**Product: heavy-lift six-rotor drone for cargo and facade washing**

**Who and why**
- Service firms that lift goods to roofs and wash walls and solar panels, where a crane or a lift is slow to set up.
- They fly their own fleet and repair it at their own base. A damaged blade, motor or arm must be exchangeable there with hand tools.

**What it does**
- Battery-electric. Carries 50 kg of cargo, or washes through a forward lance fed by a hose from the ground. Hose and water count as payload.
- Sends a live picture and senses obstacles ahead, also in spray.

**Targets**
- Full thrust: at least 1.5 times the loaded weight.
- Hover with 50 kg: at least 6 minutes, landing with a fifth of the charge left.
- Mass with battery, without payload: at most 50 kg, for two people to carry.
- Packed for the van, lance fitted: at most 2.1 m long, 1.25 m wide and 0.8 m high.
- One person makes it ready to fly in 5 minutes, without tools.
- Battery: at most 13 kg, changed by one person without tools, impossible to insert the wrong way round. It can also be charged in place.

**Water**
- The pump stays on the ground and gives 10 bar at the aircraft.
- The hose has a 19 mm bore and ends in an elbow with an R 1/2 thread (ISO 7-1).
- Flow: at least 40 litres a minute.

**Environment**
- 0 to 40 °C, full sun, rain, and its own wash spray.

**Volume and making**
- 300 a year, assembled to order.
- We have the usual shop and suppliers of a drone maker: composites, castings, forgings, machining, sheet metal, welding, extrusions, plastics moulding and forming, printing, rubber and foam, electronics, and finishing.

## Design

**What 50 kg asks of the rotors**

I budget 40 kg for the aircraft with its battery, so it flies at 90 kg: 15 kg a rotor in a hover. For gusts I size each rotor for 26.5 kgf at 4000 rpm. Six give 159 kgf, 1.77 times the weight, and each hub pulls its arm up with 260 N.

Diameter decides the flight time. With 946 mm propellers the loaded hover takes about 13.3 kW. A pack of 18 cells, 66.6 V and 28 Ah holds 1865 Wh; four fifths of that lasts 6.7 minutes. Propellers of 760 mm would pack smaller, but power rises as the diameter falls: 13.3 × 946/760 = 16.6 kW, or 5.4 minutes. They miss the target. So the rotors stand about a metre from the centre, and the closest tips pass 52 mm apart.

Each rotor needs 6.2 N m in the loaded hover and 11 N m at full thrust. The direct-drive motor is rated at 7 and peaks at 11, so full thrust is for seconds only. At 80 rpm/V it makes 0.119 N m per ampere: 92 A at the peak, from a 120 A controller. It needs no reducer. Two 6001 bearings carry the shaft.

The blades fold, so each hangs on a pivot. A blade of about 149 g, with its centre of mass at 187 mm, pulls 0.149 × 0.187 × 419² = 4.9 kN. An 8 mm shoulder screw standing only in the hub would see that 8.8 mm above its root: 43 N m, or 860 MPa, where A4-80 yields at 600. I therefore tie the upper ends of both screws with a 7075 link, which brings the bending to about 365 MPa. The pivot's dry bush, 8 mm in the bore and 12 long, bears 51 MPa.

At 3600 blades a year I mould them in PA9T-GF30 over a flanged aluminium insert. Carbon lay-up would be stiffer, but each blade would be handwork. The usual PA6-GF30 would cost margin: hot and wet, I estimate its flutter only a tenth above full-thrust speed. PA9T takes up little water and then stays at least half as stiff again. Flutter speed rises with the root of that, to 1.1 × √1.5 = 1.35 times full-thrust speed. The speed controllers cap the motors at 4000 rpm, so that no blade runs faster.

**Arms that pack and still carry the lift**

Arms from one central hub would be a metre long, with 260 N m at the joint. A body 966 mm long brings the hinges outward. The loose arms are then 508 to 641 mm from hinge to rotor, and the worst joint carries 260 N × 0.641 m = 167 N m.

They can't fold down: the shortest reaches 583 mm from hinge to lamp, and the hinges are 555 mm above the ground. Folded up, they'd stand over 1.1 m. So they fold level. The front hinges stand 68 mm further out than the rear ones, and the folded side arms lie next to each other. Rear arms go first, then front, then the two centre ones, sideways.

For the lock I consider draw latches. One at the edge of a 50 mm joint needs 167/0.05 = 3.3 kN in a single hook, and works in one direction, while the arm is loaded upward in flight and downward on the ground. I choose a union nut, M52 × 1.5, which clamps the split faces together. Six turns free it, and it slides back along the arm. The 6 mm hinge pin has play and carries only the unlocked arm. Disc springs brake the hinge. At the 5 N m of friction I aim for, a folded arm stays put on a tilt of up to 20°.

The tubes are carbon, 40 × 37. At the socket's mouth the rear one carries 260 × 537 N mm over 1683 mm³ = 83 MPa. The rivets sit at its sides, where lift hardly stresses it. Box beams of 6061 run in between two 3 mm plates. The lift's moment at the middle of the beam's bolts, 202 N m over 43 mm between the plates, is 4.7 kN of shear. Bolts in clearance holes would creep, so two 6 mm spring pins take it, at 130 MPa in the plates and 4700/(2 × 6 × 2) = 196 in the beam's 2 mm walls. 6061-T6 yields at about 240; whether the holes stay tight over many gusts has to be tested.

**Cargo, battery and water under one frame**

The battery drops in from above, behind the electronics, onto two straps. From below, someone would have to hold 11 kg under the frame while finding the latch. The payload plate sits 72 mm ahead of the centre to balance it: (50 × 72 − 11 × 179)/90 leaves 18 mm forward, and a little more with the lance. Empty, it's up to 11 × 179/40 = 49 mm aft. The centre rotors, 2012 mm apart, trim either with about 1 kgf each.

The plate lies on two rails of 16 × 3 chromoly steel tube, welded to the cross braces between the legs. At rest a rail carries 33 N m over 341 mm³, or 97 MPa, if its ends are free to turn; the welds' stiffness brings it lower. In a landing at 0.5 m/s, to which I limit the descent, I expect about 400 MPa. The hardened and tempered tube yields at 700, but less beside the welds unless the cradle is heat-treated after welding; I must settle that before the release.

Water enters a block under the plate and turns into the lance. A PVC liner carries it, so the carbon tube and its bonds stay dry. A 5 mm orifice would pass about 45 litres a minute at 10 bar, but only 40 to 43 after the losses in the passages. I make it 5.5 mm, for 45 × (5.5/5)² = 54 before losses. The hose hangs on an eye bolt, not on its barbs: 50 kg at 1.77 g is 870 N, and the eye is rated for 230 kg.

**Making 300 of them**

Plates and deck are laser-cut, with their holes in the same cut. Rails and beams are sawn box tube drilled in jigs, with sleeves round the M5 through-bolts so that they clamp solid metal. Hinges, housings and motor parts are turned and milled. The canopies are vacuum formed in 2 mm ASA, which asks for 3° of draft and no undercuts; the nose recess is therefore a separate panel behind a window. Small plastic parts needed by the thousand are moulded, and so are the battery's base and lid; its handle and latch housing are printed in nylon.

I buy motors, controllers, bearings, tubes, cells, connectors, radar, camera and positioning modules. Radar sees through spray better than a camera does.

The boards sit in a bay closed by the deck, two foam walls and a gasketed cover. The flight controller floats on silicone balls at about 20 Hz, below the rotors' 34 to 67 Hz. The pack's leads end in an anti-spark plug on the right rail: 200 A in a hover, about 570 A for seconds, against 300 A continuous and 650 A for 10 s. From there the main leads cross under the deck, where cargo 250 mm high would chafe them, so a 2 mm plate hangs below them on three posts. Each arm has one 12 mm loom with slack in the tube for the fold, and a plug at each end.

The frame is bolted up first, then legs, cradle and lance. Each loom goes in from the hinge before its arm is joined; pods, boards, covers, battery and propellers follow. Four hub screws free the bell, and four more the motor, which unplugs as it lifts. An arm comes off complete: covers off, foam wall lifted, loom unplugged, lock sleeve back, hinge pin out, loom drawn out through the beam.

**Against the brief**

- Payload 50 kg: met at rest in the rails; landing, welds and legs to be tested.
- Thrust 1.5: met by calculation at 1.77, to be confirmed on a stand.
- Hover 6 minutes: to be tested. I calculate 6.7 at 40 kg and 6.4 at 43, with new cells; voltage sag at 200 A and ageing can use up that margin.
- Mass 50 kg: met by estimate. The budget is 40; my sum of the pieces runs nearer 43, which still gives 1.71 in thrust and 6.4 minutes. The parachute and a 13 kg pack make it 43 + 4 + 2 = 49 kg: that version must be weighed, and its motors tested in the heat, since a loaded hover then takes 6.2 × 99/90 = 6.8 of their rated 7 N m.
- Packed size: met, about 1.85 × 1.10 × 0.69 m.
- Ready in 5 minutes: to be tested; there are six sleeves to turn.
- Battery: met, about 11 kg, keyed, latched by hand, with its own charging lead.
- Water: to be tested. With about 1.4 bar lost in the passages I expect 47 to 51 litres a minute, at least a sixth more than asked. The hose's R 1/2 elbow fits the inlet's Rp 1/2 port.
- Picture and obstacle sensing: fitted, to be tested in spray.
- Heat, sun, rain and spray: to be tested, first on soaked, hot blades, which must show their flutter margin on a guarded stand before the release. At 0 °C the pack sags more, so the hover must be timed there too.
- Repair with hand tools: met for blades, motors and whole arms. Blades are matched, so they are replaced in pairs.

Not all of these weak spots can stay. The lock sleeve is only hand-tight, with an O-ring as its brake and no sensor. With one rotor lost and its opposite idling, four give 106 kgf against 90 kg, but just holding 90 takes 6.2 × 6/4 = 9.3 N m each, above the rated 7, and yaw is no longer free of pitch: a brief emergency descent at best. The manual must therefore keep people off the ground below. The nozzle ends 231 mm short of the front rotor's edge, so the jet must cross the downwash. If trials show it blown off the wall, the lance must grow by those 231 mm, and would still pack at 2.08 m. Cargo standing on the plate has about 243 mm of height below the main leads' guard. The buyer has yet to say whether that is enough; the packed height leaves 0.11 m for longer legs.

What comes next: two needs are missed and hold up the release, and the model that follows has neither yet.

1. Give each lock sleeve a positive catch, and keep the motors off until all six joints are sensed to be clamped. To be worked out: how a sleeve turned by hand can keep the faces shut under 167 N m, a catch that holds wherever the thread comes tight and still opens by hand, and a sensor that tells a clamped joint from one that is merely closed.
2. Add a parachute that stops the rotors as it opens. It needs height to open, so people keep off the ground below even then. At 4 kg it would leave just 6.0 minutes of hover, so the pack needs 18 larger cells in a deeper case, within its 13 kg. To be worked out: the parachute's seat, the way of its opening shock into the frame, and the deeper case with its straps.

design.py (build123d, millimetres) builds the pieces and their assembly, and ends with product, the parts list, where each made piece names the folder of its shop programs. Its other words: bodies: what moves as one, the first standing still; joins: how the copies of a body hold; joints: a tree, each at 0 in the pose drawn; stops: copies that meet at the end of a range; springs: their two ends; cables: drawn only; order: each copy with the way it comes from, and how far; show: about six seconds of the product at work; carries: the load of its use; yearly: how many are made in a year; spec: the ratings, loads, sizes and flows of such a product; drives: what moves each axis; tools: tool points with their payload; balances: it walks, flies, swims or balances. Part 1 of 5:

FILE: design.py
"""Heavy-lift hexacopter with folding arms, folding propellers and a washing lance. The lance points along +y."""
import functools
import math
from collections import namedtuple

from build123d import *


UP, DOWN = (0, 0, 1), (0, 0, -1)
ON_BASE = (Align.CENTER, Align.CENTER, Align.MIN)
SIDES = (1, -1)


def sin(degrees):
    return math.sin(math.radians(degrees))


def cos(degrees):
    return math.cos(math.radians(degrees))


def tan(degrees):
    return math.tan(math.radians(degrees))


def polar(radius, degrees):
    return radius * cos(degrees), radius * sin(degrees)


def rounded(corners):
    """A face from corners (x, y) or (x, y, radius)."""
    face = Face(Wire.make_polygon([c[:2] for c in corners]))
    for x, y, *radius in corners:
        if radius and radius[0]:
            face = face.fillet_2d(radius[0], [face.vertices().sort_by_distance((x, y, 0))[0]])
    return face if face.normal_at().Z > 0 else -face


def both_halves(corners):
    """The corners of a right half, continued round its mirror image."""
    return [*corners, *((-x, *rest) for x, *rest in reversed(corners))]


def ring_of(count, radius, start=0):
    return [polar(radius, start + 360 * k / count) for k in range(count)]


def cut_plate(outline, thickness, holes=(), windows=()):
    """A flat piece on z = 0, with round holes (x, y, diameter) and windows."""
    with BuildPart() as plate:
        with BuildSketch():
            add(outline)
            for x, y, d in holes:
                with Locations((x, y)):
                    Circle(d / 2, mode=Mode.SUBTRACT)
            for window in windows:
                add(window, mode=Mode.SUBTRACT)
        extrude(amount=thickness)
    return plate.part


def window(x0, y0, x1, y1, radius):
    return rounded([(x0, y0, radius), (x1, y0, radius), (x1, y1, radius), (x0, y1, radius)])


def turned(outside, inside=None, axis=Axis.Z):
    """A round solid from its outside and its bore, both as (diameter, place along the axis) from the same end."""
    inside = inside or [(0, outside[0][1]), (0, outside[-1][1])]
    with BuildPart() as solid:
        with BuildSketch(Plane.XZ):
            Polygon(*[(d / 2, z) if axis == Axis.Z else (z, d / 2) for d, z in [*outside, *reversed(inside)]], align=None)
        revolve(axis=axis)
    return solid.part


# A drilled hole: mouth, way in, diameter, depth, the length that is tapped, and the diameter of a 90 degree countersink.
Bore = namedtuple("Bore", "at along d depth tapped sunk", defaults=[0, 0])
HALF_INCH_PIPE = 20.955  # R 1/2, ISO 7-1
PITCH = {2.5: 0.45, 3: 0.5, 4: 0.7, 5: 0.8, 6: 1, 10: 1.5, 20: 1.5, HALF_INCH_PIPE: 1.814}
CLEAR = {2.5: 2.9, 3: 3.4, 4: 4.5, 5: 5.5}
DRILL_POINT = 0.3


def core_d(hole):
    if not hole.tapped:
        return hole.d
    core = hole.d - PITCH[hole.d]
    return round(core, 2) if core < 13 else math.ceil(4 * core) / 4


def drilled(holes):
    """What the drills and taps take out."""
    cuts = []
    for hole in holes:
        core = core_d(hole)
        shape = [(hole.d, 0), (hole.d, hole.tapped)] if hole.tapped else []
        shape += [(core, hole.tapped), (core, hole.depth)] if hole.depth > hole.tapped else [(core, hole.depth)]
        if hole.sunk:
            shape[:1] = [(hole.sunk, 0), (core, (hole.sunk - core) / 2)]
        cuts.append(Plane(hole.at, z_dir=hole.along) * turned(shape, [(0, 0), (0, hole.depth + DRILL_POINT * core)]))
    return cuts


# ---------------------------------------------------------------- main sizes
ARM_Z = 555
SIDE_MOTOR, CENTRE_MOTOR_Y, SPLAY = (878, 531), 1006, 9
SPAN = {"Front": 572, "Rear": 641, "Centre": 508}  # from the hinge to the rotor
SIDE_ARM = Pos(*SIDE_MOTOR) * Rot(0, 0, SPLAY)  # the front right arm in plan, from its motor
FRAME_H, BOX_WALL = 40, 2
FRAME_FOOT, FRAME_TOP = ARM_Z - FRAME_H / 2, ARM_Z + FRAME_H / 2
PLATE_T = 3


def on_side_arm(back, across, side=1):
    """The place in plan that lies so far back from a front side motor."""
    spot = (SIDE_ARM * Pos(-back, across)).position
    return side * spot.X, spot.Y


# ---------------------------------------------------------------- canopies and middle cover
SKIN = 2  # wall of the formed covers
SKIN_DRAFT = 3
CANOPY_FOOT, CANOPY_BACK, CANOPY_HALF, NOSE_Y = 533, 240, 170.8, 483
CANOPY_PLAN = [(CANOPY_HALF, CANOPY_BACK, 12), (CANOPY_HALF, 290, 60), (231, 378, 12), (168, 441, 40), (84, NOSE_Y, 40)]  # right half at the rim: x, y, radius
CANOPY_EDGE_R, SHOULDER_R, VALLEY_R, ROOF_SPAN = 5, 20, 25, 245
# Roof rows: y, crown z, shoulder (x, z), foot of the flank (x, z), z of the wing at ROOF_SPAN.
CANOPY_ROOF = [(230, 651, (118, 640), (164, 619), 607),
               (285, 653, (111, 644), (158, 614), 600),
               (340, 653, (103, 646), (149, 608), 593),
               (395, 646, (95, 640), (137, 603), 586),
               (445, 630, (88, 626), (122, 599), 580),
               (495, 610, (82, 608), (106, 595), 574)]
NOSE_WINDOW_W, NOSE_WINDOW_TOP = 134, 604
GASKET_W, GASKET_T, GASKET_GAP = 4, 3, 2  # foam tape between the cover's rim and the rails
COVER_FOOT, COVER_HALF, COVER_BACK, COVER_FRONT = FRAME_TOP + GASKET_GAP, 164, -58, 242
COVER_ROOF = (651, (117, 640), (190, 607), 607)


def roof_section(y, crown, shoulder, foot, wing, inset):
    """All that lies under the roof at y, less a wall of inset."""
    (sx, sz), (fx, fz) = ((x - 0.35 * inset, z - inset) for x, z in (shoulder, foot))
    with BuildSketch() as section:
        with BuildLine():
            ThreePointArc((-sx, sz), (0, crown - inset), (sx, sz))
            Polyline((sx, sz), (fx, fz), (ROOF_SPAN, wing - inset), (ROOF_SPAN, 500), (-ROOF_SPAN, 500), (-ROOF_SPAN, wing - inset), (-fx, fz), (-sx, sz))
        make_face()
        fillet([v for v in section.vertices() if abs(abs(v.X) - sx) < 0.01], SHOULDER_R - inset)
        fillet([v for v in section.vertices() if abs(abs(v.X) - fx) < 0.01], VALLEY_R + inset)
    return Plane.XZ.offset(-y) * section.face()


def drawn_in(plan, by):
    """An anticlockwise outline of corners (x, y, radius), moved inward."""
    corners = []
    for before, (x, y, radius), after in zip(plan[-1:] + plan[:-1], plan, plan[1:] + plan[:1]):
        a, b = Vector(x - before[0], y - before[1]).normalized(), Vector(after[0] - x, after[1] - y).normalized()
        shift = Vector(-a.Y - b.Y, a.X + b.X) * (by / (1 + a.dot(b)))
        corners.append((x + shift.X, y + shift.Y, radius - math.copysign(by, a.cross(b).Z)))
    return corners


def drafted_walls(plan, foot, top, inset):
    """The solid inside walls that lean in from a plan at the height of foot."""
    def level(z):
        return Pos(0, 0, z) * rounded(drawn_in(plan, inset + (z - foot) * tan(SKIN_DRAFT))).outer_wire()
    return Solid.make_loft([level(foot - 5 * bool(inset)), level(top)], ruled=True)


@functools.cache
def canopy_body(inset=0):
    """The canopy as a solid; with inset, the room inside it."""
    with BuildPart() as body:
        loft([roof_section(*row, inset) for row in CANOPY_ROOF])
        add(drafted_walls(both_halves(CANOPY_PLAN), CANOPY_FOOT, 670, inset), mode=Mode.INTERSECT)
        walls = [f for f in body.faces() if abs(f.normal_at().Z) < 0.1]
        eaves = [e for f in walls for e in f.edges() if e.bounding_box().min.Z > CANOPY_FOOT + 30]
        fillet(eaves, CANOPY_EDGE_R - inset)
    return body.part


@functools.cache
def cover_body(inset=0):
    """The middle cover as it is formed, longer than it is trimmed; with inset, the room inside it."""
    end = COVER_FRONT + 40
    with BuildPart() as body:
        extrude(roof_section(COVER_BACK - 10, *COVER_ROOF, inset), end - COVER_BACK + 20, dir=(0, 1, 0))
        add(drafted_walls(both_halves([(COVER_HALF, COVER_BACK, 10), (COVER_HALF, end, 10)]), COVER_FOOT, 670, inset), mode=Mode.INTERSECT)
        walls = [f for f in body.faces() if abs(f.normal_at().Z) < 0.1]
        fillet([e for f in walls for e in f.edges() if e.bounding_box().min.Z > COVER_FOOT + 20], CANOPY_EDGE_R - inset)
    return body.part


BEAM_NOTCH_W, BEAM_NOTCH_TOP, BEAM_NOTCH_BACK = 48, 584, (640, 745)
BAY_NOTCH_HALF, BAY_NOTCH_Y, BAY_NOTCH_TOP = 166.4, (220, 275), 580  # the inner wall stands over the frame
CHEEK = Vector(*CANOPY_PLAN[3][:2]), Vector(*CANOPY_PLAN[4][:2])
CHEEK_WAY = (CHEEK[1] - CHEEK[0]).normalized()
CHEEK_OUT = Vector(CHEEK_WAY.Y, -CHEEK_WAY.X)
CHEEK_SCREW = CHEEK[1] - CHEEK_WAY * 14
SIDE_SCREW_Y, SIDE_SCREW_Z = 257, 567.5


def lean(z):
    """How far a canopy wall has leant in at z."""
    return (z - CANOPY_FOOT) * tan(SKIN_DRAFT)


def mirrored(vector, side):
    return Vector(side * vector.X, vector.Y, vector.Z)


CANOPY_HOLES = [hole for side in SIDES for hole in (
    Bore(mirrored(CHEEK_SCREW + Vector(0, 0, ARM_Z), side), mirrored(-CHEEK_OUT, side), CLEAR[4], 5),
    Bore(Vector(side * CANOPY_HALF, SIDE_SCREW_Y, SIDE_SCREW_Z), Vector(-side, 0, 0), CLEAR[3], 5))]

CANOPY_VENT = Bore(mirrored(CHEEK_SCREW - CHEEK_WAY * 17 + Vector(0, 0, ARM_Z), -1), mirrored(-CHEEK_OUT, -1), 6, 5)


def canopy_notches():
    """The cuts in the canopy's walls, each in plan with the height that it reaches."""
    beam = [on_side_arm(back, across * BEAM_NOTCH_W / 2) for back, across in zip(sorted(BEAM_NOTCH_BACK * 2), (1, -1, -1, 1))]
    return [*((rounded([(side * x, y) for x, y in beam]), BEAM_NOTCH_TOP) for side in SIDES),
            (window(-BAY_NOTCH_HALF, BAY_NOTCH_Y[0], BAY_NOTCH_HALF, BAY_NOTCH_Y[1], 0), BAY_NOTCH_TOP),
            (window(-NOSE_WINDOW_W / 2, NOSE_Y - 20, NOSE_WINDOW_W / 2, NOSE_Y + 15, 0), NOSE_WINDOW_TOP)]


def make_canopy():
    with BuildPart() as canopy:
        add(canopy_body())
        add(canopy_body(SKIN), mode=Mode.SUBTRACT)
        for plan, top in canopy_notches():
            extrude(Pos(0, 0, top) * plan, top - CANOPY_FOOT + 5, dir=DOWN, mode=Mode.SUBTRACT)
        add(drilled([*CANOPY_HOLES, CANOPY_VENT]), mode=Mode.SUBTRACT)
    return canopy.part


# The sunk field in the nose is a panel behind a window, since a forming tool can't have the undercut
NOSE_PANEL_W, NOSE_PANEL_Z, NOSE_ARCH_R = 148, (538, 609), 32


def nose_panel_outline():
    low, high = (z - ARM_Z for z in NOSE_PANEL_Z)
    with BuildSketch() as outline:
        add(window(-NOSE_PANEL_W / 2, low, NOSE_PANEL_W / 2, high, 3))
        Circle(NOSE_ARCH_R, mode=Mode.SUBTRACT)
        Rectangle(2 * NOSE_ARCH_R, NOSE_ARCH_R, align=(Align.CENTER, Align.MAX), mode=Mode.SUBTRACT)
    return outline.face()


def make_nose_panel():
    return cut_plate(nose_panel_outline(), SKIN)


def make_middle_cover():
    with BuildPart() as cover:
        add(cover_body())
        add(cover_body(SKIN), mode=Mode.SUBTRACT)
        split(bisect_by=Plane.XZ.offset(-COVER_FRONT))
    return cover.part


# ---------------------------------------------------------------- propeller blades
# A blade points along +x from its pivot; the anticlockwise one leads with its +y edge.
PROP_R, PIVOT_R = 473, 35
BLADE_EYE_D, BLADE_EYE_T, BLADE_EYE_BEVEL, PIVOT_D = 40, 14.3, (4.5, 2), 8
# A moulded-in insert spreads the pull over the eye, and its flange leaves an even wall of nylon on both sides.
# Its dry, steel-backed bush bears 30 MPa in a loaded hover and 51 at full thrust, of a rated 140
BLADE_INSERT_D, INSERT_FLANGE, BLADE_BUSH_D, BLADE_BUSH_L = 16, (31, 4), 10, 12
GATE_W, GATE_T = 6, 4  # the gate is sawn off a pad on the heel
BLADE_LAND = 0.8  # blunt edges, so that the mould fills them
# Blade rows: distance from the pivot, leading edge y, chord, pitch angle, thickness, height of the middle of the chord.
# A pair lifts 15 kgf at 3050 rpm for 6.2 N m, and 26.5 kgf at 4000 rpm for 11 N m; each blade then pulls 4.9 kN on its pivot.
# The neck rises a little, so that the pull takes the lift's moment off it: it carries 26 MPa in a loaded hover, and 37 at full thrust.
# Beside the insert and where the grooves start, the peaks are 26 to 33 and 55 MPa; moist, even PA6-GF30 would break only at 100 to 110, and PA9T-GF30 holds more.
# The blade is nose-heavy, and its outer half thick enough, to stay about a third clear of flutter at full thrust, even when wet and hot. Blades are weighed, and paired to 0.1% of their moment about the rotor's axis.
BLADE_ROWS = [(2, 19, 38, 0, 13.4, 0), (30, 18, 37, 4, 11.4, 0.2), (60, 21, 48, 13, 7.5, 0.7), (95, 28, 70, 18, 5.7, 1), (135, 30, 77, 17, 5.6, 0.5),
              (190, 28, 72, 13.5, 5.6, -1.5), (250, 24, 62, 10.5, 5.6, -4), (315, 19, 51, 8.5, 5.2, -7), (375, 13, 40, 7.5, 4, -10.5), (415, 7, 30, 7, 2.8, -13),
              (PROP_R - PIVOT_R, -2, 15, 6.5, 1.8, -14.5)]
FOIL = [(0.03, 0.46), (0.12, 0.87), (0.28, 1), (0.6, 0.68), (0.85, 0.24)]  # share of the chord from the leading edge, share of the thickness
OVAL, NECK_L = (0.46, 0.82, 0.98, 0.98, 0.76), 60  # the neck leaves the eye with an oval section, and turns into the foil
CAMBER = 0.035


def foil_side(row, hand, side):
    """The points of a blade row's upper (1) or lower (-1) side, from the leading to the trailing edge."""
    x, lead, chord, pitch, thick, height = row
    camber, blend = CAMBER * chord * min(pitch / 10, 1), max(0, 1 - (x / NECK_L) ** 2)
    section = [(c, t + blend * (oval - t)) for (c, t), oval in zip(FOIL, OVAL)]
    return [Vector(x, hand * (lead - c * chord * cos(pitch)),
                   height + (0.5 - c) * chord * sin(pitch) + 4 * camber * c * (1 - c) + side * (BLADE_LAND + t * (thick - BLADE_LAND)) / 2)
            for c, t in [(0, 0), *section, (1, 0)]]


def foil_curve(points):
    return Edge.make_spline(points, parameters=[math.sqrt(c) for c in (0, *(c for c, t in FOIL), 1)])


def under_curve(points, floor):
    """The outline of all that lies under a side of a row, down to floor."""
    lead, trail = points[0], points[-1]
    return Wire([foil_curve(points), *Wire.make_polygon([trail, (trail.X, trail.Y, floor), (lead.X, lead.Y, floor), lead], close=False).edges()])


@functools.cache
def aerofoil(hand):
    sections = []
    for row in BLADE_ROWS:
        upper, lower = foil_side(row, hand, 1), foil_side(row, hand, -1)
        sections.append(Wire([foil_curve(upper), Edge.make_line(upper[-1], lower[-1]), foil_curve(lower), Edge.make_line(lower[0], upper[0])]))
    return Solid.make_loft(sections)


def blade_eye():
    end, (wide, deep) = BLADE_EYE_T / 2, BLADE_EYE_BEVEL
    half = [(BLADE_EYE_D - 2 * wide, end), (BLADE_EYE_D - 2 * (end - deep) * tan(1.5), end - deep)]
    with BuildPart() as eye:
        add(turned([*((d, -z) for d, z in half), (BLADE_EYE_D, 0), *reversed(half)]))
        with Locations((-BLADE_EYE_D / 2 - 0.1, 0, 0)):
            Box(2, GATE_W, GATE_T, align=(Align.MIN, Align.CENTER, Align.CENTER))
    return eye.part


def insert_outside():
    end, (flange, thick) = BLADE_EYE_T / 2, INSERT_FLANGE
    half = [(BLADE_INSERT_D, end), (BLADE_INSERT_D, thick / 2 + 0.5), (BLADE_INSERT_D + 1, thick / 2), (flange - 1, thick / 2), (flange, thick / 2 - 0.5)]
    return [*((d, -z) for d, z in half), *reversed(half)]


INSERT_INSIDE = [(BLADE_BUSH_D + 1, -BLADE_EYE_T / 2), (BLADE_BUSH_D, 0.5 - BLADE_EYE_T / 2), (BLADE_BUSH_D, BLADE_EYE_T / 2 - 0.5), (BLADE_BUSH_D + 1, BLADE_EYE_T / 2)]


def make_blade_insert():
    return turned(insert_outside(), INSERT_INSIDE)


# Narrow grooves in the neck's underside keep it from shrinking hollow. They start outside the insert's flange, follow the pull, and fade out in ramps
GROOVE_STARTS, GROOVE_W, GROOVE_DRAFT = [(13, 13), (17.2, 7.3), (18.8, 1.6), (18.5, -4), (16.2, -9.6), (9.5, -15.6)], 1.9, 0.7
GROOVE_END, GROOVE_FAN = 110, 0.09  # the fan is their slope toward the leading edge
GROOVE_SKINS = (4.3, 4.3, 4.3, 5.2, 8)  # left over them at the first rows


@functools.cache
def blade_grooves(hand):
    low = -BLADE_EYE_T / 2 - 3
    roofs = [foil_side((*row[:-1], row[-1] - skin), hand, 1) for row, skin in zip(BLADE_ROWS, GROOVE_SKINS)]
    with BuildPart() as grooves:
        with BuildSketch(Plane.XY.offset(low)):
            for x, y in GROOVE_STARTS:
                end = Vector(GROOVE_END, hand * (y + GROOVE_FAN * (GROOVE_END - x)))
                SlotCenterPoint((end + Vector(x, hand * y)) / 2, end, GROOVE_W)
        extrude(amount=-2 * low, taper=GROOVE_DRAFT)
        add(Solid.make_loft([under_curve(roof, 3 * low) for roof in roofs]), mode=Mode.INTERSECT)
    return grooves.part


def make_blade(hand):
    with BuildPart() as blade:
        add(aerofoil(hand))
        add(blade_eye())
        add(blade_grooves(hand), mode=Mode.SUBTRACT)
        add(turned(insert_outside()), mode=Mode.SUBTRACT)
    return blade.part


def make_blade_anticlockwise():
    return make_blade(1)


def make_blade_clockwise():
    return make_blade(-1)


# ---------------------------------------------------------------- centre frame
RAIL_W, RAIL_X, RAIL_END = 20, 156, 388
RAIL_OUT, RAIL_IN = RAIL_X + RAIL_W / 2, RAIL_X - RAIL_W / 2
RAIL_BOLTS_Y = (315, 374)
LEG_Y, LEG_BOLT_SPREAD = 232, 32
LEG_BOLTS_Y = (LEG_Y - LEG_BOLT_SPREAD, LEG_Y + LEG_BOLT_SPREAD)
END_CROSS_Y, BAY_CROSS_Y = 255, -103
CROSS_BOLTS_X = (-84, -20, 20, 84)
CROSS_WINDOW_X, CROSS_WINDOW_H, CROSS_WINDOW_R = (96, 138), 30, 6
GUIDE_SCREW_X = 55
DECK_T, DECK_FRONT = 2, 180
DECK_BOLTS_Y, CLEAT_SCREWS_Y = (BAY_CROSS_Y, 166), (0, 120)
STRAP_Y, BEARER_Y = (-218, -140), (-21, 139)
SOCKET_Y, SOCKET_SCREW_SPREAD = -96, 31  # the pack plugs in on the outside of the right rail
BEAM_W, BEAM_BOLT_ACROSS = 40, 12.5
SIDE_BEAM_TAIL, SIDE_BEAM_BOLTS = 826, (743, 813)  # back from the motor
CENTRE_BEAM_TAIL, CENTRE_BEAM_BOLTS = 686, (598, 673)
BEAM_PIN_D, BEAM_PIN_L, BEAM_PIN_WALL = 6, 50, 1.2  # two spring pins, driven with a stop punch to stand 2 proud, take a beam's 4.7 kN of shear without play, at 130 MPa in the plates
ROOT_BACK = -22  # the beam's end, from the hinge
ROOT_SCREWS_SIDE, ROOT_SCREWS_TOP, TOP_SCREW_ACROSS = (-30, -46), -50, 12
SPARE_SCREWS_X = (-74, -98)  # two more pairs on the front beams blank the fixings for accessories
WHIP_BACK = 650
POST_D = 14  # half way up; the post tapers as the canopy's wall leans
POST_AT = CHEEK_SCREW - CHEEK_OUT * (SKIN + lean(ARM_Z) + POST_D / 2 + 0.05)
RTK_AT, CAMERA_Y = (104, 290), 440
CAMERA_SCREW_X, CAMERA_LEAD = 32, (27, 426)
COMPASS_Y, COMPASS_POST_SPREAD = 300, 12
COMPASS_POSTS = [(0, COMPASS_Y + side * COMPASS_POST_SPREAD) for side in SIDES]


def box_section(width, length, axis, height=FRAME_H):
    """A box tube about the x or y axis, from length[0] to length[1]."""
    plane = Plane.YZ.offset(length[0]) if axis == "X" else Plane.XZ.offset(-length[1])
    with BuildPart() as tube:
        with BuildSketch(plane):
            RectangleRounded(width, height, BOX_WALL)
            Rectangle(width - 2 * BOX_WALL, height - 2 * BOX_WALL, mode=Mode.SUBTRACT)
        extrude(amount=length[1] - length[0])
    return tube.part


def through_frame(x, y, size=5):
    return Bore((x, y, FRAME_H / 2), DOWN, CLEAR[size], FRAME_H + 1)


# Each M5 bolt through a box tube has a sleeve round it, so that it clamps solid metal.
CRUSH_D, CRUSH_BORE, CRUSH_L = 8, 5.4, FRAME_H - BOX_WALL
RAIL_SLEEVES = [(0, y) for y in (*DECK_BOLTS_Y, *(end * y for end in SIDES for y in RAIL_BOLTS_Y + LEG_BOLTS_Y))]
CROSS_SLEEVES = [(x, 0) for x in CROSS_BOLTS_X]


def sleeved_holes(places):
    return [hole for x, y in places for hole in (through_frame(x, y), Bore((x, y, FRAME_H / 2), DOWN, CRUSH_D + 0.1, 2 * BOX_WALL))]


# A screw that ends in a box tube goes into a rivet nut. Each size: hole, head, length behind the face when set, length of the thread.
RIVET_NUT = {3: (5, 8, 6.9, 3.7), 4: (6, 6.9, 7.7, 4.5)}
STRAP_NUTS = [Bore((0, y, FRAME_H / 2), DOWN, RIVET_NUT[4][0], 2 * BOX_WALL) for y in STRAP_Y]
BEARER_NUTS = [Bore((0, y, -FRAME_H / 2), UP, RIVET_NUT[4][0], 2 * BOX_WALL) for y in BEARER_Y]
SPARE_NUTS = [Bore((x, side * TOP_SCREW_ACROSS, FRAME_H / 2), DOWN, RIVET_NUT[4][0], 2 * BOX_WALL) for x in SPARE_SCREWS_X for side in SIDES]
GUIDE_NUTS = [Bore((side * GUIDE_SCREW_X, -RAIL_W / 2, 0), (0, 1, 0), RIVET_NUT[4][0], 2 * BOX_WALL) for side in SIDES]
SOCKET_NUTS = [Bore((RAIL_W / 2, SOCKET_Y + side * SOCKET_SCREW_SPREAD, 0), (-1, 0, 0), RIVET_NUT[4][0], 2 * BOX_WALL) for side in SIDES]


def canopy_nuts(side):
    return [Bore((side * RAIL_W / 2, end * SIDE_SCREW_Y, SIDE_SCREW_Z - ARM_Z), (-side, 0, 0), RIVET_NUT[3][0], 2 * BOX_WALL) for end in SIDES]


def countersunk(holes):
    """The holes of M4 rivet nuts, whose small heads lie flush."""
    return [hole._replace(sunk=7) for hole in holes]


def make_crush_sleeve():
    return turned([(CRUSH_D, 0), (CRUSH_D, CRUSH_L)], [(CRUSH_BORE, 0), (CRUSH_BORE, CRUSH_L)])


# One rail serves right and left, so both of its sides are drilled for the canopies' nuts.
RAIL_HOLES = [*sleeved_holes(RAIL_SLEEVES), *(through_frame(0, y, 4) for y in CLEAT_SCREWS_Y), *countersunk(STRAP_NUTS + BEARER_NUTS + SOCKET_NUTS), *(hole for side in SIDES for hole in canopy_nuts(side))]
CROSS_HALF = RAIL_IN - 0.3
CROSS_HOLES = [*sleeved_holes(CROSS_SLEEVES), *countersunk(GUIDE_NUTS)]


def make_side_rail():
    with BuildPart() as rail:
        add(box_section(RAIL_W, (-RAIL_END, RAIL_END), "Y"))
        add(drilled(RAIL_HOLES), mode=Mode.SUBTRACT)
    return rail.part


def cross_windows():
    near, far = CROSS_WINDOW_X
    return [window(x, -CROSS_WINDOW_H / 2, x + far - near, CROSS_WINDOW_H / 2, CROSS_WINDOW_R) for x in (near, -far)]


def make_cross_member():
    with BuildPart() as member:
        add(box_section(RAIL_W, (-CROSS_HALF, CROSS_HALF), "X"))
        with BuildSketch(Plane.XZ):
            add(cross_windows())
        extrude(amount=RAIL_W, both=True, mode=Mode.SUBTRACT)
        add(drilled(CROSS_HOLES), mode=Mode.SUBTRACT)
    return member.part


def root_screw_holes(size, half, depth, tapped=0):
    """The eight screws between a beam and its root, from the hinge."""
    return [*(Bore((x, side * half, 0), (0, -side, 0), size, depth, tapped) for x in ROOT_SCREWS_SIDE for side in SIDES),
            *(Bore((ROOT_SCREWS_TOP, across * TOP_SCREW_ACROSS, side * half), (0, 0, -side), size, depth, tapped) for across in SIDES for side in SIDES)]


def beam_length(kind):
    return SPAN[kind] - (CENTRE_BEAM_TAIL if kind == "Centre" else SIDE_BEAM_TAIL), ROOT_BACK


def beam_sleeves(kind):
    return [(SPAN[kind] - back, side * BEAM_BOLT_ACROSS) for back in (CENTRE_BEAM_BOLTS if kind == "Centre" else SIDE_BEAM_BOLTS) for side in SIDES]


def beam_pins(kind):
    middle = sum(x for x, y in beam_sleeves(kind)) / 4
    return [(middle, side * BEAM_BOLT_ACROSS) for side in SIDES]


def beam_holes(kind):
    front = [Bore((SPAN[kind] - WHIP_BACK, 0, -FRAME_H / 2), UP, 6.4, 4), *countersunk(SPARE_NUTS)] if kind == "Front" else []
    pins = [Bore((x, y, FRAME_H / 2), DOWN, BEAM_PIN_D, FRAME_H + 1) for x, y in beam_pins(kind)]
    return [*sleeved_holes(beam_sleeves(kind)), *pins, *root_screw_holes(CLEAR[4], BEAM_W / 2, 4), *front]


def make_beam(kind):
    with BuildPart() as beam:
        add(box_section(BEAM_W, beam_length(kind), "X"))
        add(drilled(beam_holes(kind)), mode=Mode.SUBTRACT)
    return beam.part


def make_front_beam():
    return make_beam("Front")


def make_rear_beam():
    return make_beam("Rear")


def make_centre_beam():
    return make_beam("Centre")


# The plates of the front end; the rear ones are the same, turned round.
PLATE_BACK = END_CROSS_Y - RAIL_W / 2
PLATE_TAB_X, PLATE_TAB_R, DRAIN_W = RAIL_IN - 8, 10, 4  # the bay drains between the deck and the lower plate's tabs
PLATE_WING = [(RAIL_OUT, 305, 20), (210, 382, 8), (159, 440.5, 8), (96, 472, 8)]
END_BOLTS = [*(on_side_arm(back, across * BEAM_BOLT_ACROSS, side) for side in SIDES for back in SIDE_BEAM_BOLTS for across in SIDES),
             *((side * BEAM_BOLT_ACROSS, CENTRE_MOTOR_Y - back) for back in CENTRE_BEAM_BOLTS for side in SIDES),
             *((side * RAIL_X, y) for y in RAIL_BOLTS_Y for side in SIDES), *((x, END_CROSS_Y) for x in CROSS_BOLTS_X)]
END_PINS = [*(on_side_arm(sum(SIDE_BEAM_BOLTS) / 2, across * BEAM_BOLT_ACROSS, side) for side in SIDES for across in SIDES),
            *((side * BEAM_BOLT_ACROSS, CENTRE_MOTOR_Y - sum(CENTRE_BEAM_BOLTS) / 2) for side in SIDES)]
CAMERA_SCREWS = [(side * CAMERA_SCREW_X, CAMERA_Y + 10) for side in SIDES]
END_HOLES = [*((x, y, CLEAR[5]) for x, y in END_BOLTS), *((x, y, BEAM_PIN_D) for x, y in END_PINS), *((side * RAIL_X, LEG_BOLTS_Y[1], CLEAR[5]) for side in SIDES),
             *((side * POST_AT.X, POST_AT.Y, CLEAR[4]) for side in SIDES), *((side * TOP_SCREW_ACROSS, CENTRE_MOTOR_Y - SPAN["Centre"] + ROOT_SCREWS_TOP, 10) for side in SIDES)]
UPPER_HOLES = [*END_HOLES, (*RTK_AT, 8.4), *((x, y, CLEAR[3]) for x, y in COMPASS_POSTS), *((x, y, 8) for x, y in CAMERA_SCREWS)]  # the last two pass a driver and its screw
LOWER_HOLES = [*END_HOLES, *((side * RAIL_X, LEG_BOLTS_Y[0], CLEAR[5]) for side in SIDES), *((x, y, CLEAR[3]) for x, y in CAMERA_SCREWS), (*CAMERA_LEAD, 7)]


def plate_windows():
    corners = [(36, 280, 8), (78, 280, 8), (78, 312, 8), (130, 312, 8), (130, 372, 8), (36, 362, 8)]
    return [rounded([(side * x, y, r) for x, y, r in corners]) for side in SIDES]


def upper_plate_outline():
    return rounded(both_halves([(RAIL_OUT, PLATE_BACK, 3), *PLATE_WING]))


def lower_plate_outline():
    tab = DECK_FRONT + DRAIN_W
    return rounded(both_halves([(PLATE_TAB_X, PLATE_BACK, PLATE_TAB_R), (PLATE_TAB_X, tab, 4), (RAIL_OUT, tab, 4), *PLATE_WING]))


def make_upper_plate():
    return cut_plate(upper_plate_outline(), PLATE_T, UPPER_HOLES, plate_windows())


def make_lower_plate():
    return cut_plate(lower_plate_outline(), PLATE_T, LOWER_HOLES, plate_windows())


POST_TAPER = FRAME_H * tan(SKIN_DRAFT)
POST_OUTSIDE = [(POST_D + POST_TAPER, 0), (POST_D - POST_TAPER, FRAME_H)]
POST_HOLES = [Bore((0, 0, 0), UP, 4, 12, 9), Bore((0, 0, FRAME_H), DOWN, 4, 12, 9), Bore((POST_D / 2 + 0.2, 0, FRAME_H / 2), (-1, 0, 0), 4, POST_D + 3, POST_D + 2)]


def make_canopy_post():
    with BuildPart() as post:
        add(turned(POST_OUTSIDE))
        add(drilled(POST_HOLES), mode=Mode.SUBTRACT)
    return post.part


CLEAT_Y, CLEAT_H = (-35, 150), 12
CLEAT_HALF = COVER_HALF - SKIN - RAIL_X
CLEAT_SECTION = both_halves([(CLEAT_HALF, 0), (CLEAT_HALF - CLEAT_H * tan(SKIN_DRAFT), CLEAT_H)])
INSERT_D, INSERT_L = 5, 8  # brass heat-set inserts M4
CLEAT_HOLES = [Bore((0, y, 0), UP, INSERT_D, CLEAT_H + 1) for y in CLEAT_SCREWS_Y]


def make_cover_cleat():
    with BuildPart() as cleat:
        with BuildSketch(Plane.XZ.offset(-CLEAT_Y[1])):
            Polygon(*CLEAT_SECTION, align=None)
        extrude(amount=CLEAT_Y[1] - CLEAT_Y[0])
        add(drilled(CLEAT_HOLES), mode=Mode.SUBTRACT)
    return cleat.part


# ---------------------------------------------------------------- deck and boards
BOARD_HALF, BOARD_Y, BOARD_T = 65, (-28, 146), 2.4
BOARD_POST_X = 58
BOARD_POSTS = [(side * BOARD_POST_X, y) for side in SIDES for y in BEARER_Y]
BOARD_STANDOFF, TRAY_STANDOFF, TRAY_T = 45, 20, 2
BOARD_Z = FRAME_FOOT + BOARD_STANDOFF
TRAY_Z = BOARD_Z + BOARD_T + TRAY_STANDOFF
MAIN_POLES = [(8, 4), (36, 4)]  # plus, minus
ARM_PAD_X = (52, 32)  # plus, minus
ARM_PAD_Y = {"front right": 100, "front left": 100, "rear right": 52, "rear left": 52, "front centre": 120, "rear centre": 32}
ARM_PAD_SIDE = {"front right": 1, "front left": -1, "rear right": 1, "rear left": -1, "front centre": -1, "rear centre": 1}
AUX_PLUGS = {"5 V": (-52, 18), "12 V": (52, 122)}
MAIN_LEAD_D, POWER_D, SIGNAL_D, COAX_D = 9, 5.5, 3, 2
WIRE_RISE, COAX_Z = 4.6, 543.5  # as far as its socket an arm's leads lie one above another; the thin leads run under them
LOOM_D, LOOM_RISE, LOOM_ASIDE = 12, 2.8, 3.3  # from its plug on they are a round loom: red over black, and the signal lead beside them, in a braid
MAIN_GROMMET_D, SIGNAL_GROMMET_D = 14, 8
SIDE_LANE, CENTRE_LANE = 128, 110
HARNESS_Y, HARNESS_SCREWS_Y = {1: 172, -1: -10}, (-6, -18)  # front and rear: where an arm's leads unplug
RADAR_HOLE, DATA_HOLE = (84, 165), (80, 4)
GUARD_POSTS, GUARD_POST_L, GUARD_T = [(110, -79), (141, -37), (22, 18)], 60, 2  # they hang from the deck, clear of the leads
GUARD_Z = FRAME_FOOT - DECK_T - GUARD_POST_L - GUARD_T
ARM_END = {arm: 1 if arm.startswith("front") else -1 for arm in ARM_PAD_Y}
ARM_LANE = {arm: side * (CENTRE_LANE if arm.endswith("centre") else SIDE_LANE) for arm, side in ARM_PAD_SIDE.items()}
HARNESS_SCREWS = [(ARM_LANE[arm], HARNESS_Y[end] + end * y) for arm, end in ARM_END.items() for y in HARNESS_SCREWS_Y]
DECK_HOLES = [*((side * RAIL_X, y, CLEAR[5]) for side in SIDES for y in DECK_BOLTS_Y), *((side * RAIL_X, y, CLEAR[4]) for side in SIDES for y in CLEAT_SCREWS_Y + BEARER_Y),
              *((x, BAY_CROSS_Y, CLEAR[5]) for x in CROSS_BOLTS_X), *((x, y, CLEAR[3]) for x, y in BOARD_POSTS),
              *((x, y, MAIN_GROMMET_D) for x, y in MAIN_POLES), *((x, y, SIGNAL_GROMMET_D) for x, y in (RADAR_HOLE, DATA_HOLE)),
              *((x, y, CLEAR[3]) for x, y in HARNESS_SCREWS), *((x, y, CLEAR[4]) for x, y in GUARD_POSTS)]


def deck_outline():
    """Its tongue closes the floor between the lower plate's tabs."""
    play = 0.3
    return rounded(both_halves([(RAIL_OUT, BAY_CROSS_Y - RAIL_W / 2, 4), (RAIL_OUT, DECK_FRONT, 4), (PLATE_TAB_X - play, DECK_FRONT, 2), (PLATE_TAB_X - play, PLATE_BACK - play, PLATE_TAB_R)]))


def make_deck():
    return cut_plate(deck_outline(), DECK_T, DECK_HOLES)


# Two box tubes from rail to rail carry the boards' posts. A driver reaches their screws through the mitred ends and through holes in the lower wall.
BEARER_W, BEARER_MITRE = 20, 45
BEARER_HALF, BEARER_Z = RAIL_OUT - 1 - BEARER_W / 2 * tan(BEARER_MITRE), FRAME_FOOT - DECK_T - BEARER_W / 2
BEARER_HOLES = [hole for side in SIDES for hole in (Bore((side * RAIL_X, 0, BEARER_W / 2), DOWN, CLEAR[4], 2 * BOX_WALL), Bore((side * BOARD_POST_X, 0, BEARER_W / 2), DOWN, CLEAR[3], 2 * BOX_WALL),
                                                    Bore((side * BOARD_POST_X, 0, -BEARER_W / 2), UP, 7, 2 * BOX_WALL))]


def make_deck_bearer():
    with BuildPart() as bearer:
        add(box_section(BEARER_W, (-RAIL_OUT, RAIL_OUT), "X", BEARER_W))
        for side in SIDES:
            split(bisect_by=Plane((side * BEARER_HALF, 0, 0), z_dir=(-side * cos(BEARER_MITRE), 0, sin(BEARER_MITRE))))
        add(drilled(BEARER_HOLES), mode=Mode.SUBTRACT)
    return bearer.part


# A plate under the main leads keeps cargo from chafing them. It leaves the cover's screws in the right rail free.
GUARD_PLAN = [(184, -112, 10), (184, -72, 10), (148, -30, 8), (30, 32, 8), (2, 30, 8), (-4, 0, 8), (128, -112, 8)]
GUARD_HOLES = [(x, y, CLEAR[4]) for x, y in GUARD_POSTS]


def lead_guard_outline():
    return rounded(GUARD_PLAN)


def make_lead_guard():
    return cut_plate(lead_guard_outline(), GUARD_T, GUARD_HOLES)


# Two walls of closed-cell foam shut the bay against spray. They are pushed down over the leads, and the cover presses on them.
BULKHEAD_T, BULKHEAD_SQUEEZE, BULKHEAD_SLIT = 16, 1, 1
BULKHEAD_Y = {1: COVER_FRONT, -1: COVER_BACK + 9}  # their front faces
RTK_LEAD_Z, COMPASS_LEAD_Z = COAX_Z + 1, COAX_Z + SIGNAL_D + 0.5


def bulkhead_outline(end, above):
    """above: what stands over the rails. Each loom has a hole and the thin leads have slots, with a slit down to the foot."""
    lanes = [ARM_LANE[arm] for arm in ARM_END if ARM_END[arm] == end]
    holes = [*((x, LOOM_D, ARM_Z) for x in lanes), *((side * SIDE_LANE, SIGNAL_D, COAX_Z) for side in SIDES if end > 0)]
    slots = [(end * RTK_AT[0], RTK_LEAD_Z), *[(CENTRE_LANE, COMPASS_LEAD_Z)] * (end > 0)]
    with BuildSketch() as outline:
        add([window(-RAIL_IN - BULKHEAD_SQUEEZE, FRAME_FOOT, RAIL_IN + BULKHEAD_SQUEEZE, FRAME_TOP, 0), above])
        for x, d, z in holes:
            with Locations((x, z)):
                Circle(d / 2, mode=Mode.SUBTRACT)
        for x, high in slots:
            with Locations((x, (COAX_Z + high) / 2)):
                SlotCenterToCenter(high - COAX_Z, SIGNAL_D, rotation=90, mode=Mode.SUBTRACT)
        for x, low in [*((x, ARM_Z) for x in lanes), *slots]:
            add(window(x - BULKHEAD_SLIT / 2, FRAME_FOOT, x + BULKHEAD_SLIT / 2, low, 0), mode=Mode.SUBTRACT)
    return outline.face()


def front_bulkhead_outline():
    inset, half = SKIN - BULKHEAD_SQUEEZE, COVER_HALF - SKIN + BULKHEAD_SQUEEZE
    walls = rounded(both_halves([(half, FRAME_TOP), (half - 100 * tan(SKIN_DRAFT), FRAME_TOP + 100)]))
    with BuildSketch() as above:
        add(Plane.XZ.to_local_coords(roof_section(0, *COVER_ROOF, inset)))
        add(walls, mode=Mode.INTERSECT)
    return bulkhead_outline(1, above.face())


def rear_bulkhead_outline():
    top = FRAME_TOP + GASKET_T
    return bulkhead_outline(-1, rounded(both_halves([(RAIL_OUT, FRAME_TOP), (RAIL_OUT, top), (RAIL_IN, top), (RAIL_IN - 20, top + GASKET_T)])))


def make_front_bulkhead():
    return cut_plate(front_bulkhead_outline(), BULKHEAD_T)


def make_rear_bulkhead():
    return cut_plate(rear_bulkhead_outline(), BULKHEAD_T)


MAIN_HOLE, ARM_HOLE = 7, 3.6  # for 4 and 10 AWG
BOARD_HOLES = [*((x, y, 3.2) for x, y in BOARD_POSTS), *((x, y, MAIN_HOLE) for x, y in MAIN_POLES),
               *((ARM_PAD_SIDE[arm] * x, y, ARM_HOLE) for arm, y in ARM_PAD_Y.items() for x in ARM_PAD_X)]
# The flight controller floats on four silicone damper balls, at 20 Hz; the rotors turn at 34 to 67 Hz.
CONTROLLER_AT, CONTROLLER_SIZE = (0, 76), (46, 72, 24)
DAMPER_D, DAMPER_GAP, DAMPER_HOLE, DAMPER_EDGE = 12, 9, 7, 7
DAMPERS = [(sx * 31, CONTROLLER_AT[1] + sy * 29) for sx in SIDES for sy in SIDES]
DAMPER_HOLES = [(x, y, DAMPER_HOLE) for x, y in DAMPERS]
TRAY_HOLES = [*((x, y, CLEAR[3]) for x, y in BOARD_POSTS), *DAMPER_HOLES]


def make_distribution_board():
    return cut_plate(window(-BOARD_HALF, BOARD_Y[0], BOARD_HALF, BOARD_Y[1], 3), BOARD_T, BOARD_HOLES)


def tray_outline():
    back, front = BOARD_Y
    return rounded(both_halves([(BOARD_HALF, back, 5), (BOARD_HALF, back + 14, 5), (38, back + 24, 10), (38, front - 18, 6), (BOARD_HALF, front - 13, 4), (BOARD_HALF, front, 5)]))


def make_controller_plate():
    return cut_plate(tray_outline(), TRAY_T, TRAY_HOLES)


def damper_plate_outline():
    (x1, y1), (x0, y0) = DAMPERS[0], DAMPERS[-1]
    return window(x0 - DAMPER_EDGE, y0 - DAMPER_EDGE, x1 + DAMPER_EDGE, y1 + DAMPER_EDGE, 6)


def make_damper_plate():
    return cut_plate(damper_plate_outline(), TRAY_T, DAMPER_HOLES)


# ---------------------------------------------------------------- arm fold
TUBE_D, TUBE_BORE = 40, 37
TUBE_SEAT_D, CLAMP_BORE = 40.3, 40.1  # 0.15 of epoxy round the tube's ground end, whose outer ply of glass keeps the carbon off the aluminium
FOLD_THREAD, FOLD_PITCH, FOLD_THREAD_X = 52, 1.5, (ROOT_BACK, -10)
KNUCKLE_D, CABLE_BORE, MOUTH_CHAMFER = 49.9, 22, 2.5  # the leads slide over the mouths' chamfers as the arm folds
PIN_Y, PIN_D, PIN_PLAY, BUSH_D, BUSH_L, BUSH_FLANGE = 17, 6, 0.03, 8, 5, (12, 1)
LUG, LUG_CHAMFER, LUG_LEAD_IN_W = 6.5, 2.5, 0.8
# The tongue, with a flanged bronze bush pressed into each face, enters the fork with play. The pin's head then sinks through one lug onto the nearer flange,
# and its nut, on three disc springs outside the other lug, draws the far flange onto that lug with 1.5 kN. The nut is set in threadlocker until the arm
# takes 5 N m to swing: the rear arms, with 14 N m of weight, then stay folded on a tilt of 20 degrees.
TONGUE_Z, FORK_Z, FORK_PLAY = (-2.7, 7.3), (-7.5, 12), 0.3
FORK_GAP = (TONGUE_Z[0] - BUSH_FLANGE[1], TONGUE_Z[1] + BUSH_FLANGE[1] + FORK_PLAY)
DISCS, DISC_D, DISC_T, DISC_H = 3, (5.2, 12), 0.6, 0.7  # 0.95 high when free
PIN_NUT_Z = FORK_Z[0] - DISC_H - (DISCS - 1) * DISC_T
PIN_HEAD_D, PIN_HEAD_Z, PIN_STEM_D, PIN_STEM_Z, PIN_THREAD_END, PIN_KEY = 8, (FORK_GAP[1] - FORK_PLAY, FORK_Z[1] + 0.5), 5, (-13.5, FORK_Z[0] + 0.6), PIN_NUT_Z + 1, (3, 2.5)
FORK_RELIEF_Y, TONGUE_RELIEF_Y, RELIEF_DEPTH, RELIEF_R = 8, 4, 9.5, 3.5
FOLD_ANGLE, STOP_DEPTH = 99, 9.3  # the floor of the fork stops the tongue at this angle
CENTRE_FOLD, LEDGE_DEPTH, LEDGE_Y = 90, KNUCKLE_D / 2 - PIN_Y, 21.5  # in the centre roots a ledge on that floor stops it short of the canopy
TANG_W, TANG_D, TANG_END = 35.9, 49, -67  # the square is milled 0.1 under the bore of each batch of box tube
CABLE_SEAT_D, CABLE_BUSH_X = 24, (-21, -11)
ROOT_OUTSIDE = [(TANG_D - 4, TANG_END), (TANG_D, TANG_END + 2), (TANG_D, ROOT_BACK), (FOLD_THREAD, ROOT_BACK), (FOLD_THREAD, FOLD_THREAD_X[1] - 1),
                (KNUCKLE_D, FOLD_THREAD_X[1]), (KNUCKLE_D, LUG - LUG_CHAMFER), (KNUCKLE_D - 2 * LUG_CHAMFER, LUG)]
ROOT_INSIDE = [(CABLE_BORE + 2, TANG_END), (CABLE_BORE, TANG_END + 1), (CABLE_BORE, CABLE_BUSH_X[0]), (CABLE_SEAT_D, CABLE_BUSH_X[0]),
               (CABLE_SEAT_D, LUG - MOUTH_CHAMFER), (CABLE_SEAT_D + 2 * MOUTH_CHAMFER, LUG)]
ROOT_HOLES = root_screw_holes(4, TANG_W / 2, 10, 9)
FAR = 40  # beyond the knuckle
CABLE_BUSH_D, CABLE_BUSH_SLIT = CABLE_SEAT_D + 0.6, 1  # squeezed into the root by more than a rubber moulding strays


def knuckle_reliefs(between, start):
    """Seen along the arm: what is cut away under and over the lugs or the tongue."""
    return [rounded([(start, z, RELIEF_R), (FAR, z), (FAR, side * FAR), (start, side * FAR)]) for side, z in zip((-1, 1), between)]


def beside_lugs():
    return window(-FAR, -FAR, PIN_Y - LUG, FAR, 0)

def fork_pocket(end):
    """Seen along the arm: the gap between the lugs, out to y = end."""
    low, high = FORK_GAP
    return rounded([(0, low), (end, low, RELIEF_R), (end, high, RELIEF_R), (0, high)])


def make_root(deep_to):
    """deep_to: how far out the fork has its full depth."""
    with BuildPart() as root:
        add(turned(ROOT_OUTSIDE, ROOT_INSIDE, Axis.X))
        with BuildSketch(Plane.YZ.offset(TANG_END)):
            Circle(FAR)
            Rectangle(TANG_W, TANG_W, mode=Mode.SUBTRACT)
        extrude(amount=ROOT_BACK - TANG_END, mode=Mode.SUBTRACT)
        with BuildSketch(Plane.YZ):
            add(beside_lugs())
        extrude(amount=LUG, mode=Mode.SUBTRACT)
        with BuildSketch(Plane.YZ.offset(-LEDGE_DEPTH)):
            add(fork_pocket(FAR))
        extrude(amount=LEDGE_DEPTH + LUG, mode=Mode.SUBTRACT)
        with BuildSketch(Plane.YZ.offset(-STOP_DEPTH)):
            add(fork_pocket(deep_to))
            add(knuckle_reliefs(FORK_Z, FORK_RELIEF_Y))
        extrude(amount=STOP_DEPTH + LUG, mode=Mode.SUBTRACT)
        with BuildSketch(Plane.XZ):
            (low, high), lead = FORK_GAP, LUG_LEAD_IN_W
            Polygon((LUG - lead, low), (LUG, low - lead), (LUG, high + lead), (LUG - lead, high), align=None)
        extrude(amount=-FAR, mode=Mode.SUBTRACT)
        with Locations((0, PIN_Y, 0)):
            Cylinder(PIN_D / 2, 2 * FAR, mode=Mode.SUBTRACT)
            Cylinder(PIN_HEAD_D / 2, FAR, align=ON_BASE, mode=Mode.SUBTRACT)
        add(drilled(ROOT_HOLES), mode=Mode.SUBTRACT)
    return root.part


def make_arm_root():
    return make_root(FAR)


def make_centre_root():
    return make_root(LEDGE_Y)


def pin_outside(stock=0):
    """stock: left on the two journals for grinding."""
    (tip, shoulder), (neck, top) = PIN_STEM_Z, PIN_HEAD_Z
    shank, head = PIN_D - PIN_PLAY, PIN_HEAD_D - PIN_PLAY
    return [(PIN_STEM_D - 1.2, tip), (PIN_STEM_D, tip + 0.6), (PIN_STEM_D, shoulder), (shank + stock, shoulder + 0.5 + stock / 2), (shank + stock, neck),
            (head + stock, neck), (head + stock, top - 0.4 - stock / 2), (head - 0.8, top)]


PIN_KEY_HOLE = Bore((0, 0, PIN_HEAD_Z[1]), DOWN, PIN_KEY[0], PIN_KEY[1] + 0.5)


def make_hinge_pin():
    across, depth = PIN_KEY
    with BuildPart() as pin:
        add(with_socket(turned(pin_outside()), PIN_HEAD_Z[1], across, depth))
        add(drilled([PIN_KEY_HOLE]), mode=Mode.SUBTRACT)
    return pin.part


def make_cable_bush():
    """Slit, with a round hole that grips the braided loom"""
    start, end = CABLE_BUSH_X
    with BuildPart() as bush:
        add(turned([(CABLE_BUSH_D - 2, start), (CABLE_BUSH_D, start + 1), (CABLE_BUSH_D, end)], axis=Axis.X))
        with BuildSketch(Plane.YZ.offset(start)):
            Circle(LOOM_D / 2)
            Rectangle(CABLE_BUSH_D, CABLE_BUSH_SLIT, align=(Align.MAX, Align.CENTER))
        extrude(amount=end - start, mode=Mode.SUBTRACT)
    return bush.part


BARREL_END, NECK_D, NECK_END, COLLAR_D, COLLAR_END = 31, 44, 64, 46, 104
TUBE_START, HOLLOW_D, HOLLOW_START = 42, 35, 14
# The O-ring brakes the sleeve. With the sleeve slid back it lies bare, to be checked and greased at each fold; a worn one is cut off, and new cord is spliced in the groove.
SEAL_X, SEAL_CORD, SEAL_GROOVE_D, SEAL_GROOVE_W = 12, 2, 46.6, 2.6
RIVET_HOLE, COLLAR_RIVETS = 4.1, (79, 96)
SOCKET_OUTSIDE = [(KNUCKLE_D - 2 * LUG_CHAMFER, -LUG), (KNUCKLE_D, LUG_CHAMFER - LUG), (KNUCKLE_D, SEAL_X - SEAL_GROOVE_W / 2), (SEAL_GROOVE_D, SEAL_X - SEAL_GROOVE_W / 2),
                  (SEAL_GROOVE_D, SEAL_X + SEAL_GROOVE_W / 2), (KNUCKLE_D, SEAL_X + SEAL_GROOVE_W / 2), (KNUCKLE_D, BARREL_END), (COLLAR_D, BARREL_END), (COLLAR_D, BARREL_END + 2),
                  (NECK_D, TUBE_START), (NECK_D, NECK_END - 3), (COLLAR_D, NECK_END), (COLLAR_D, COLLAR_END - 0.5), (COLLAR_D - 1, COLLAR_END)]
SOCKET_INSIDE = [(CABLE_BORE + 2 * MOUTH_CHAMFER, -LUG), (CABLE_BORE, MOUTH_CHAMFER - LUG), (CABLE_BORE, HOLLOW_START), (HOLLOW_D, HOLLOW_START + 6), (HOLLOW_D, TUBE_START),
                 (TUBE_SEAT_D, TUBE_START), (TUBE_SEAT_D, COLLAR_END - 0.5), (TUBE_SEAT_D + 1, COLLAR_END)]


def rivet_holes(places, outside):
    return [Bore((x, side * outside / 2, 0), (0, -side, 0), RIVET_HOLE, 6) for x in places for side in SIDES]


def make_arm_socket():
    with BuildPart() as socket:
        add(turned(SOCKET_OUTSIDE, SOCKET_INSIDE, Axis.X))
        with BuildSketch(Plane.YZ):
            add(beside_lugs())
        extrude(amount=-LUG, mode=Mode.SUBTRACT)
        with BuildSketch(Plane.YZ.offset(RELIEF_DEPTH)):
            add(knuckle_reliefs(TONGUE_Z, TONGUE_RELIEF_Y))
        extrude(amount=-RELIEF_DEPTH - LUG, mode=Mode.SUBTRACT)
        with Locations((0, PIN_Y, 0)):
            Cylinder(BUSH_D / 2, 2 * FAR, mode=Mode.SUBTRACT)
        add(drilled(rivet_holes(COLLAR_RIVETS, COLLAR_D)), mode=Mode.SUBTRACT)
    return socket.part


SLEEVE_D, SLEEVE_X, SLEEVE_BORE, SLEEVE_TRAVEL = 59, (ROOT_BACK + 2, 40), 50, 34.8  # back to the rivets' heads
SLEEVE_CORE_D = 50.6  # the thread's crests, at the top of class 6H, pass over the O-ring
SLEEVE_RELIEF_D, SLEEVE_RELIEF_X, SLEEVE_TAIL_BORE = FOLD_THREAD + 0.4, (-10.5, -7.5), COLLAR_D + 0.4
FLUTES, FLUTE_D, FLUTE_DEPTH, FLUTE_END = 16, 10, 1.3, 26
SLEEVE_OUTSIDE = [(SLEEVE_D - 3, SLEEVE_X[0]), (SLEEVE_D, SLEEVE_X[0] + 1.5), (SLEEVE_D, FLUTE_END - 4), (SLEEVE_D - 3, FLUTE_END), (SLEEVE_D - 3.6, SLEEVE_X[1] - 4), (SLEEVE_D - 7, SLEEVE_X[1])]
SLEEVE_INSIDE = [(FOLD_THREAD + 1, SLEEVE_X[0]), (FOLD_THREAD, SLEEVE_X[0] + 0.5), (FOLD_THREAD, SLEEVE_RELIEF_X[0]), *((SLEEVE_RELIEF_D, x) for x in SLEEVE_RELIEF_X),
                 (SLEEVE_BORE + 0.4, SLEEVE_RELIEF_X[1]), (SLEEVE_BORE, SLEEVE_RELIEF_X[1] + 0.8), (SLEEVE_BORE, BARREL_END), (SLEEVE_TAIL_BORE, BARREL_END), (SLEEVE_TAIL_BORE, SLEEVE_X[1])]
FLUTE_R = SLEEVE_D / 2 - FLUTE_DEPTH + FLUTE_D / 2


def make_lock_sleeve():
    with BuildPart() as sleeve:
        add(turned(SLEEVE_OUTSIDE, SLEEVE_INSIDE, Axis.X))
        with BuildSketch(Plane.YZ.offset(SLEEVE_X[0])):
            with PolarLocations(FLUTE_R, FLUTES):
                Circle(FLUTE_D / 2)
        extrude(amount=FLUTE_END - SLEEVE_X[0], mode=Mode.SUBTRACT)
    return sleeve.part


# ---------------------------------------------------------------- motor pod
# The origin is where the rotor's axis meets the tube's
TUBE_END, LEAD_SLOT_X, LEAD_SLOT_W, DRAIN_D = 46, (-24, 16), 12, 3  # the tube drains through the clamp's slit
CLAMP_X, CLAMP_D, CLAMP_PAD_Z, CLAMP_PAD_HALF = (-47, 30), 46, 25, 21
CLAMP_SLIT, EAR_HALF, FOOT_HALF, FOOT_Z = 2, 8, 14, (-41, -37)
PINCH_X, PINCH_Z, CLAMP_RIVET_X, HOLDER_RIVET_X = (-39, -8, 23), -29.5, -8, 39
BAND_X, BAND_W, BAND_Z, BAND_FLOOR = (-31, 15), 2, (-15, 7), 17
FOOT_GAPS = ((CLAMP_X[0] - 6, -30), (-16, 16))
HOUSING_SCREWS = [(x, side * 16.5) for x in (-38, 22) for side in SIDES]
CLAMP_TOP_HOLES = [Bore((x, y, CLAMP_PAD_Z), DOWN, 4, 9.2, 8) for x, y in HOUSING_SCREWS]
PINCH_CLEAR_HOLES = [Bore((x, -EAR_HALF, PINCH_Z), (0, 1, 0), CLEAR[4], EAR_HALF - 0.7) for x in PINCH_X]
PINCH_TAPPED_HOLES = [Bore((x, EAR_HALF, PINCH_Z), (0, -1, 0), 4, EAR_HALF + 2, EAR_HALF + 0.6) for x in PINCH_X]


def lead_slot():
    with BuildSketch() as slot:
        with Locations((sum(LEAD_SLOT_X) / 2, 0)):
            SlotOverall(LEAD_SLOT_X[1] - LEAD_SLOT_X[0], LEAD_SLOT_W)
    return slot.face()


def make_arm_tube(kind):
    """Roll-wrapped carbon tube, bought cut and drilled, from the pod."""
    with BuildPart() as tube:
        add(turned([(TUBE_D, TUBE_START - SPAN[kind]), (TUBE_D, TUBE_END)], [(TUBE_BORE, TUBE_START - SPAN[kind]), (TUBE_BORE, TUBE_END)], Axis.X))
        extrude(lead_slot(), TUBE_D, dir=UP, mode=Mode.SUBTRACT)
        add(drilled(rivet_holes([*(x - SPAN[kind] for x in COLLAR_RIVETS), CLAMP_RIVET_X, HOLDER_RIVET_X], TUBE_D)), mode=Mode.SUBTRACT)
        add(drilled([Bore((0, 0, -TUBE_D / 2), UP, DRAIN_D, 3)]), mode=Mode.SUBTRACT)
    return tube.part


def clamp_section():
    with BuildSketch() as section:
        Circle(CLAMP_D / 2)
        add(rounded(both_halves([(CLAMP_PAD_HALF, 0), (CLAMP_PAD_HALF, CLAMP_PAD_Z, 1)])))
        add(rounded(both_halves([(FOOT_HALF, FOOT_Z[0], 1), (FOOT_HALF, FOOT_Z[1], 1), (EAR_HALF, FOOT_Z[1]), (EAR_HALF, 0)])))
        Circle(CLAMP_BORE / 2, mode=Mode.SUBTRACT)
    return section.face()
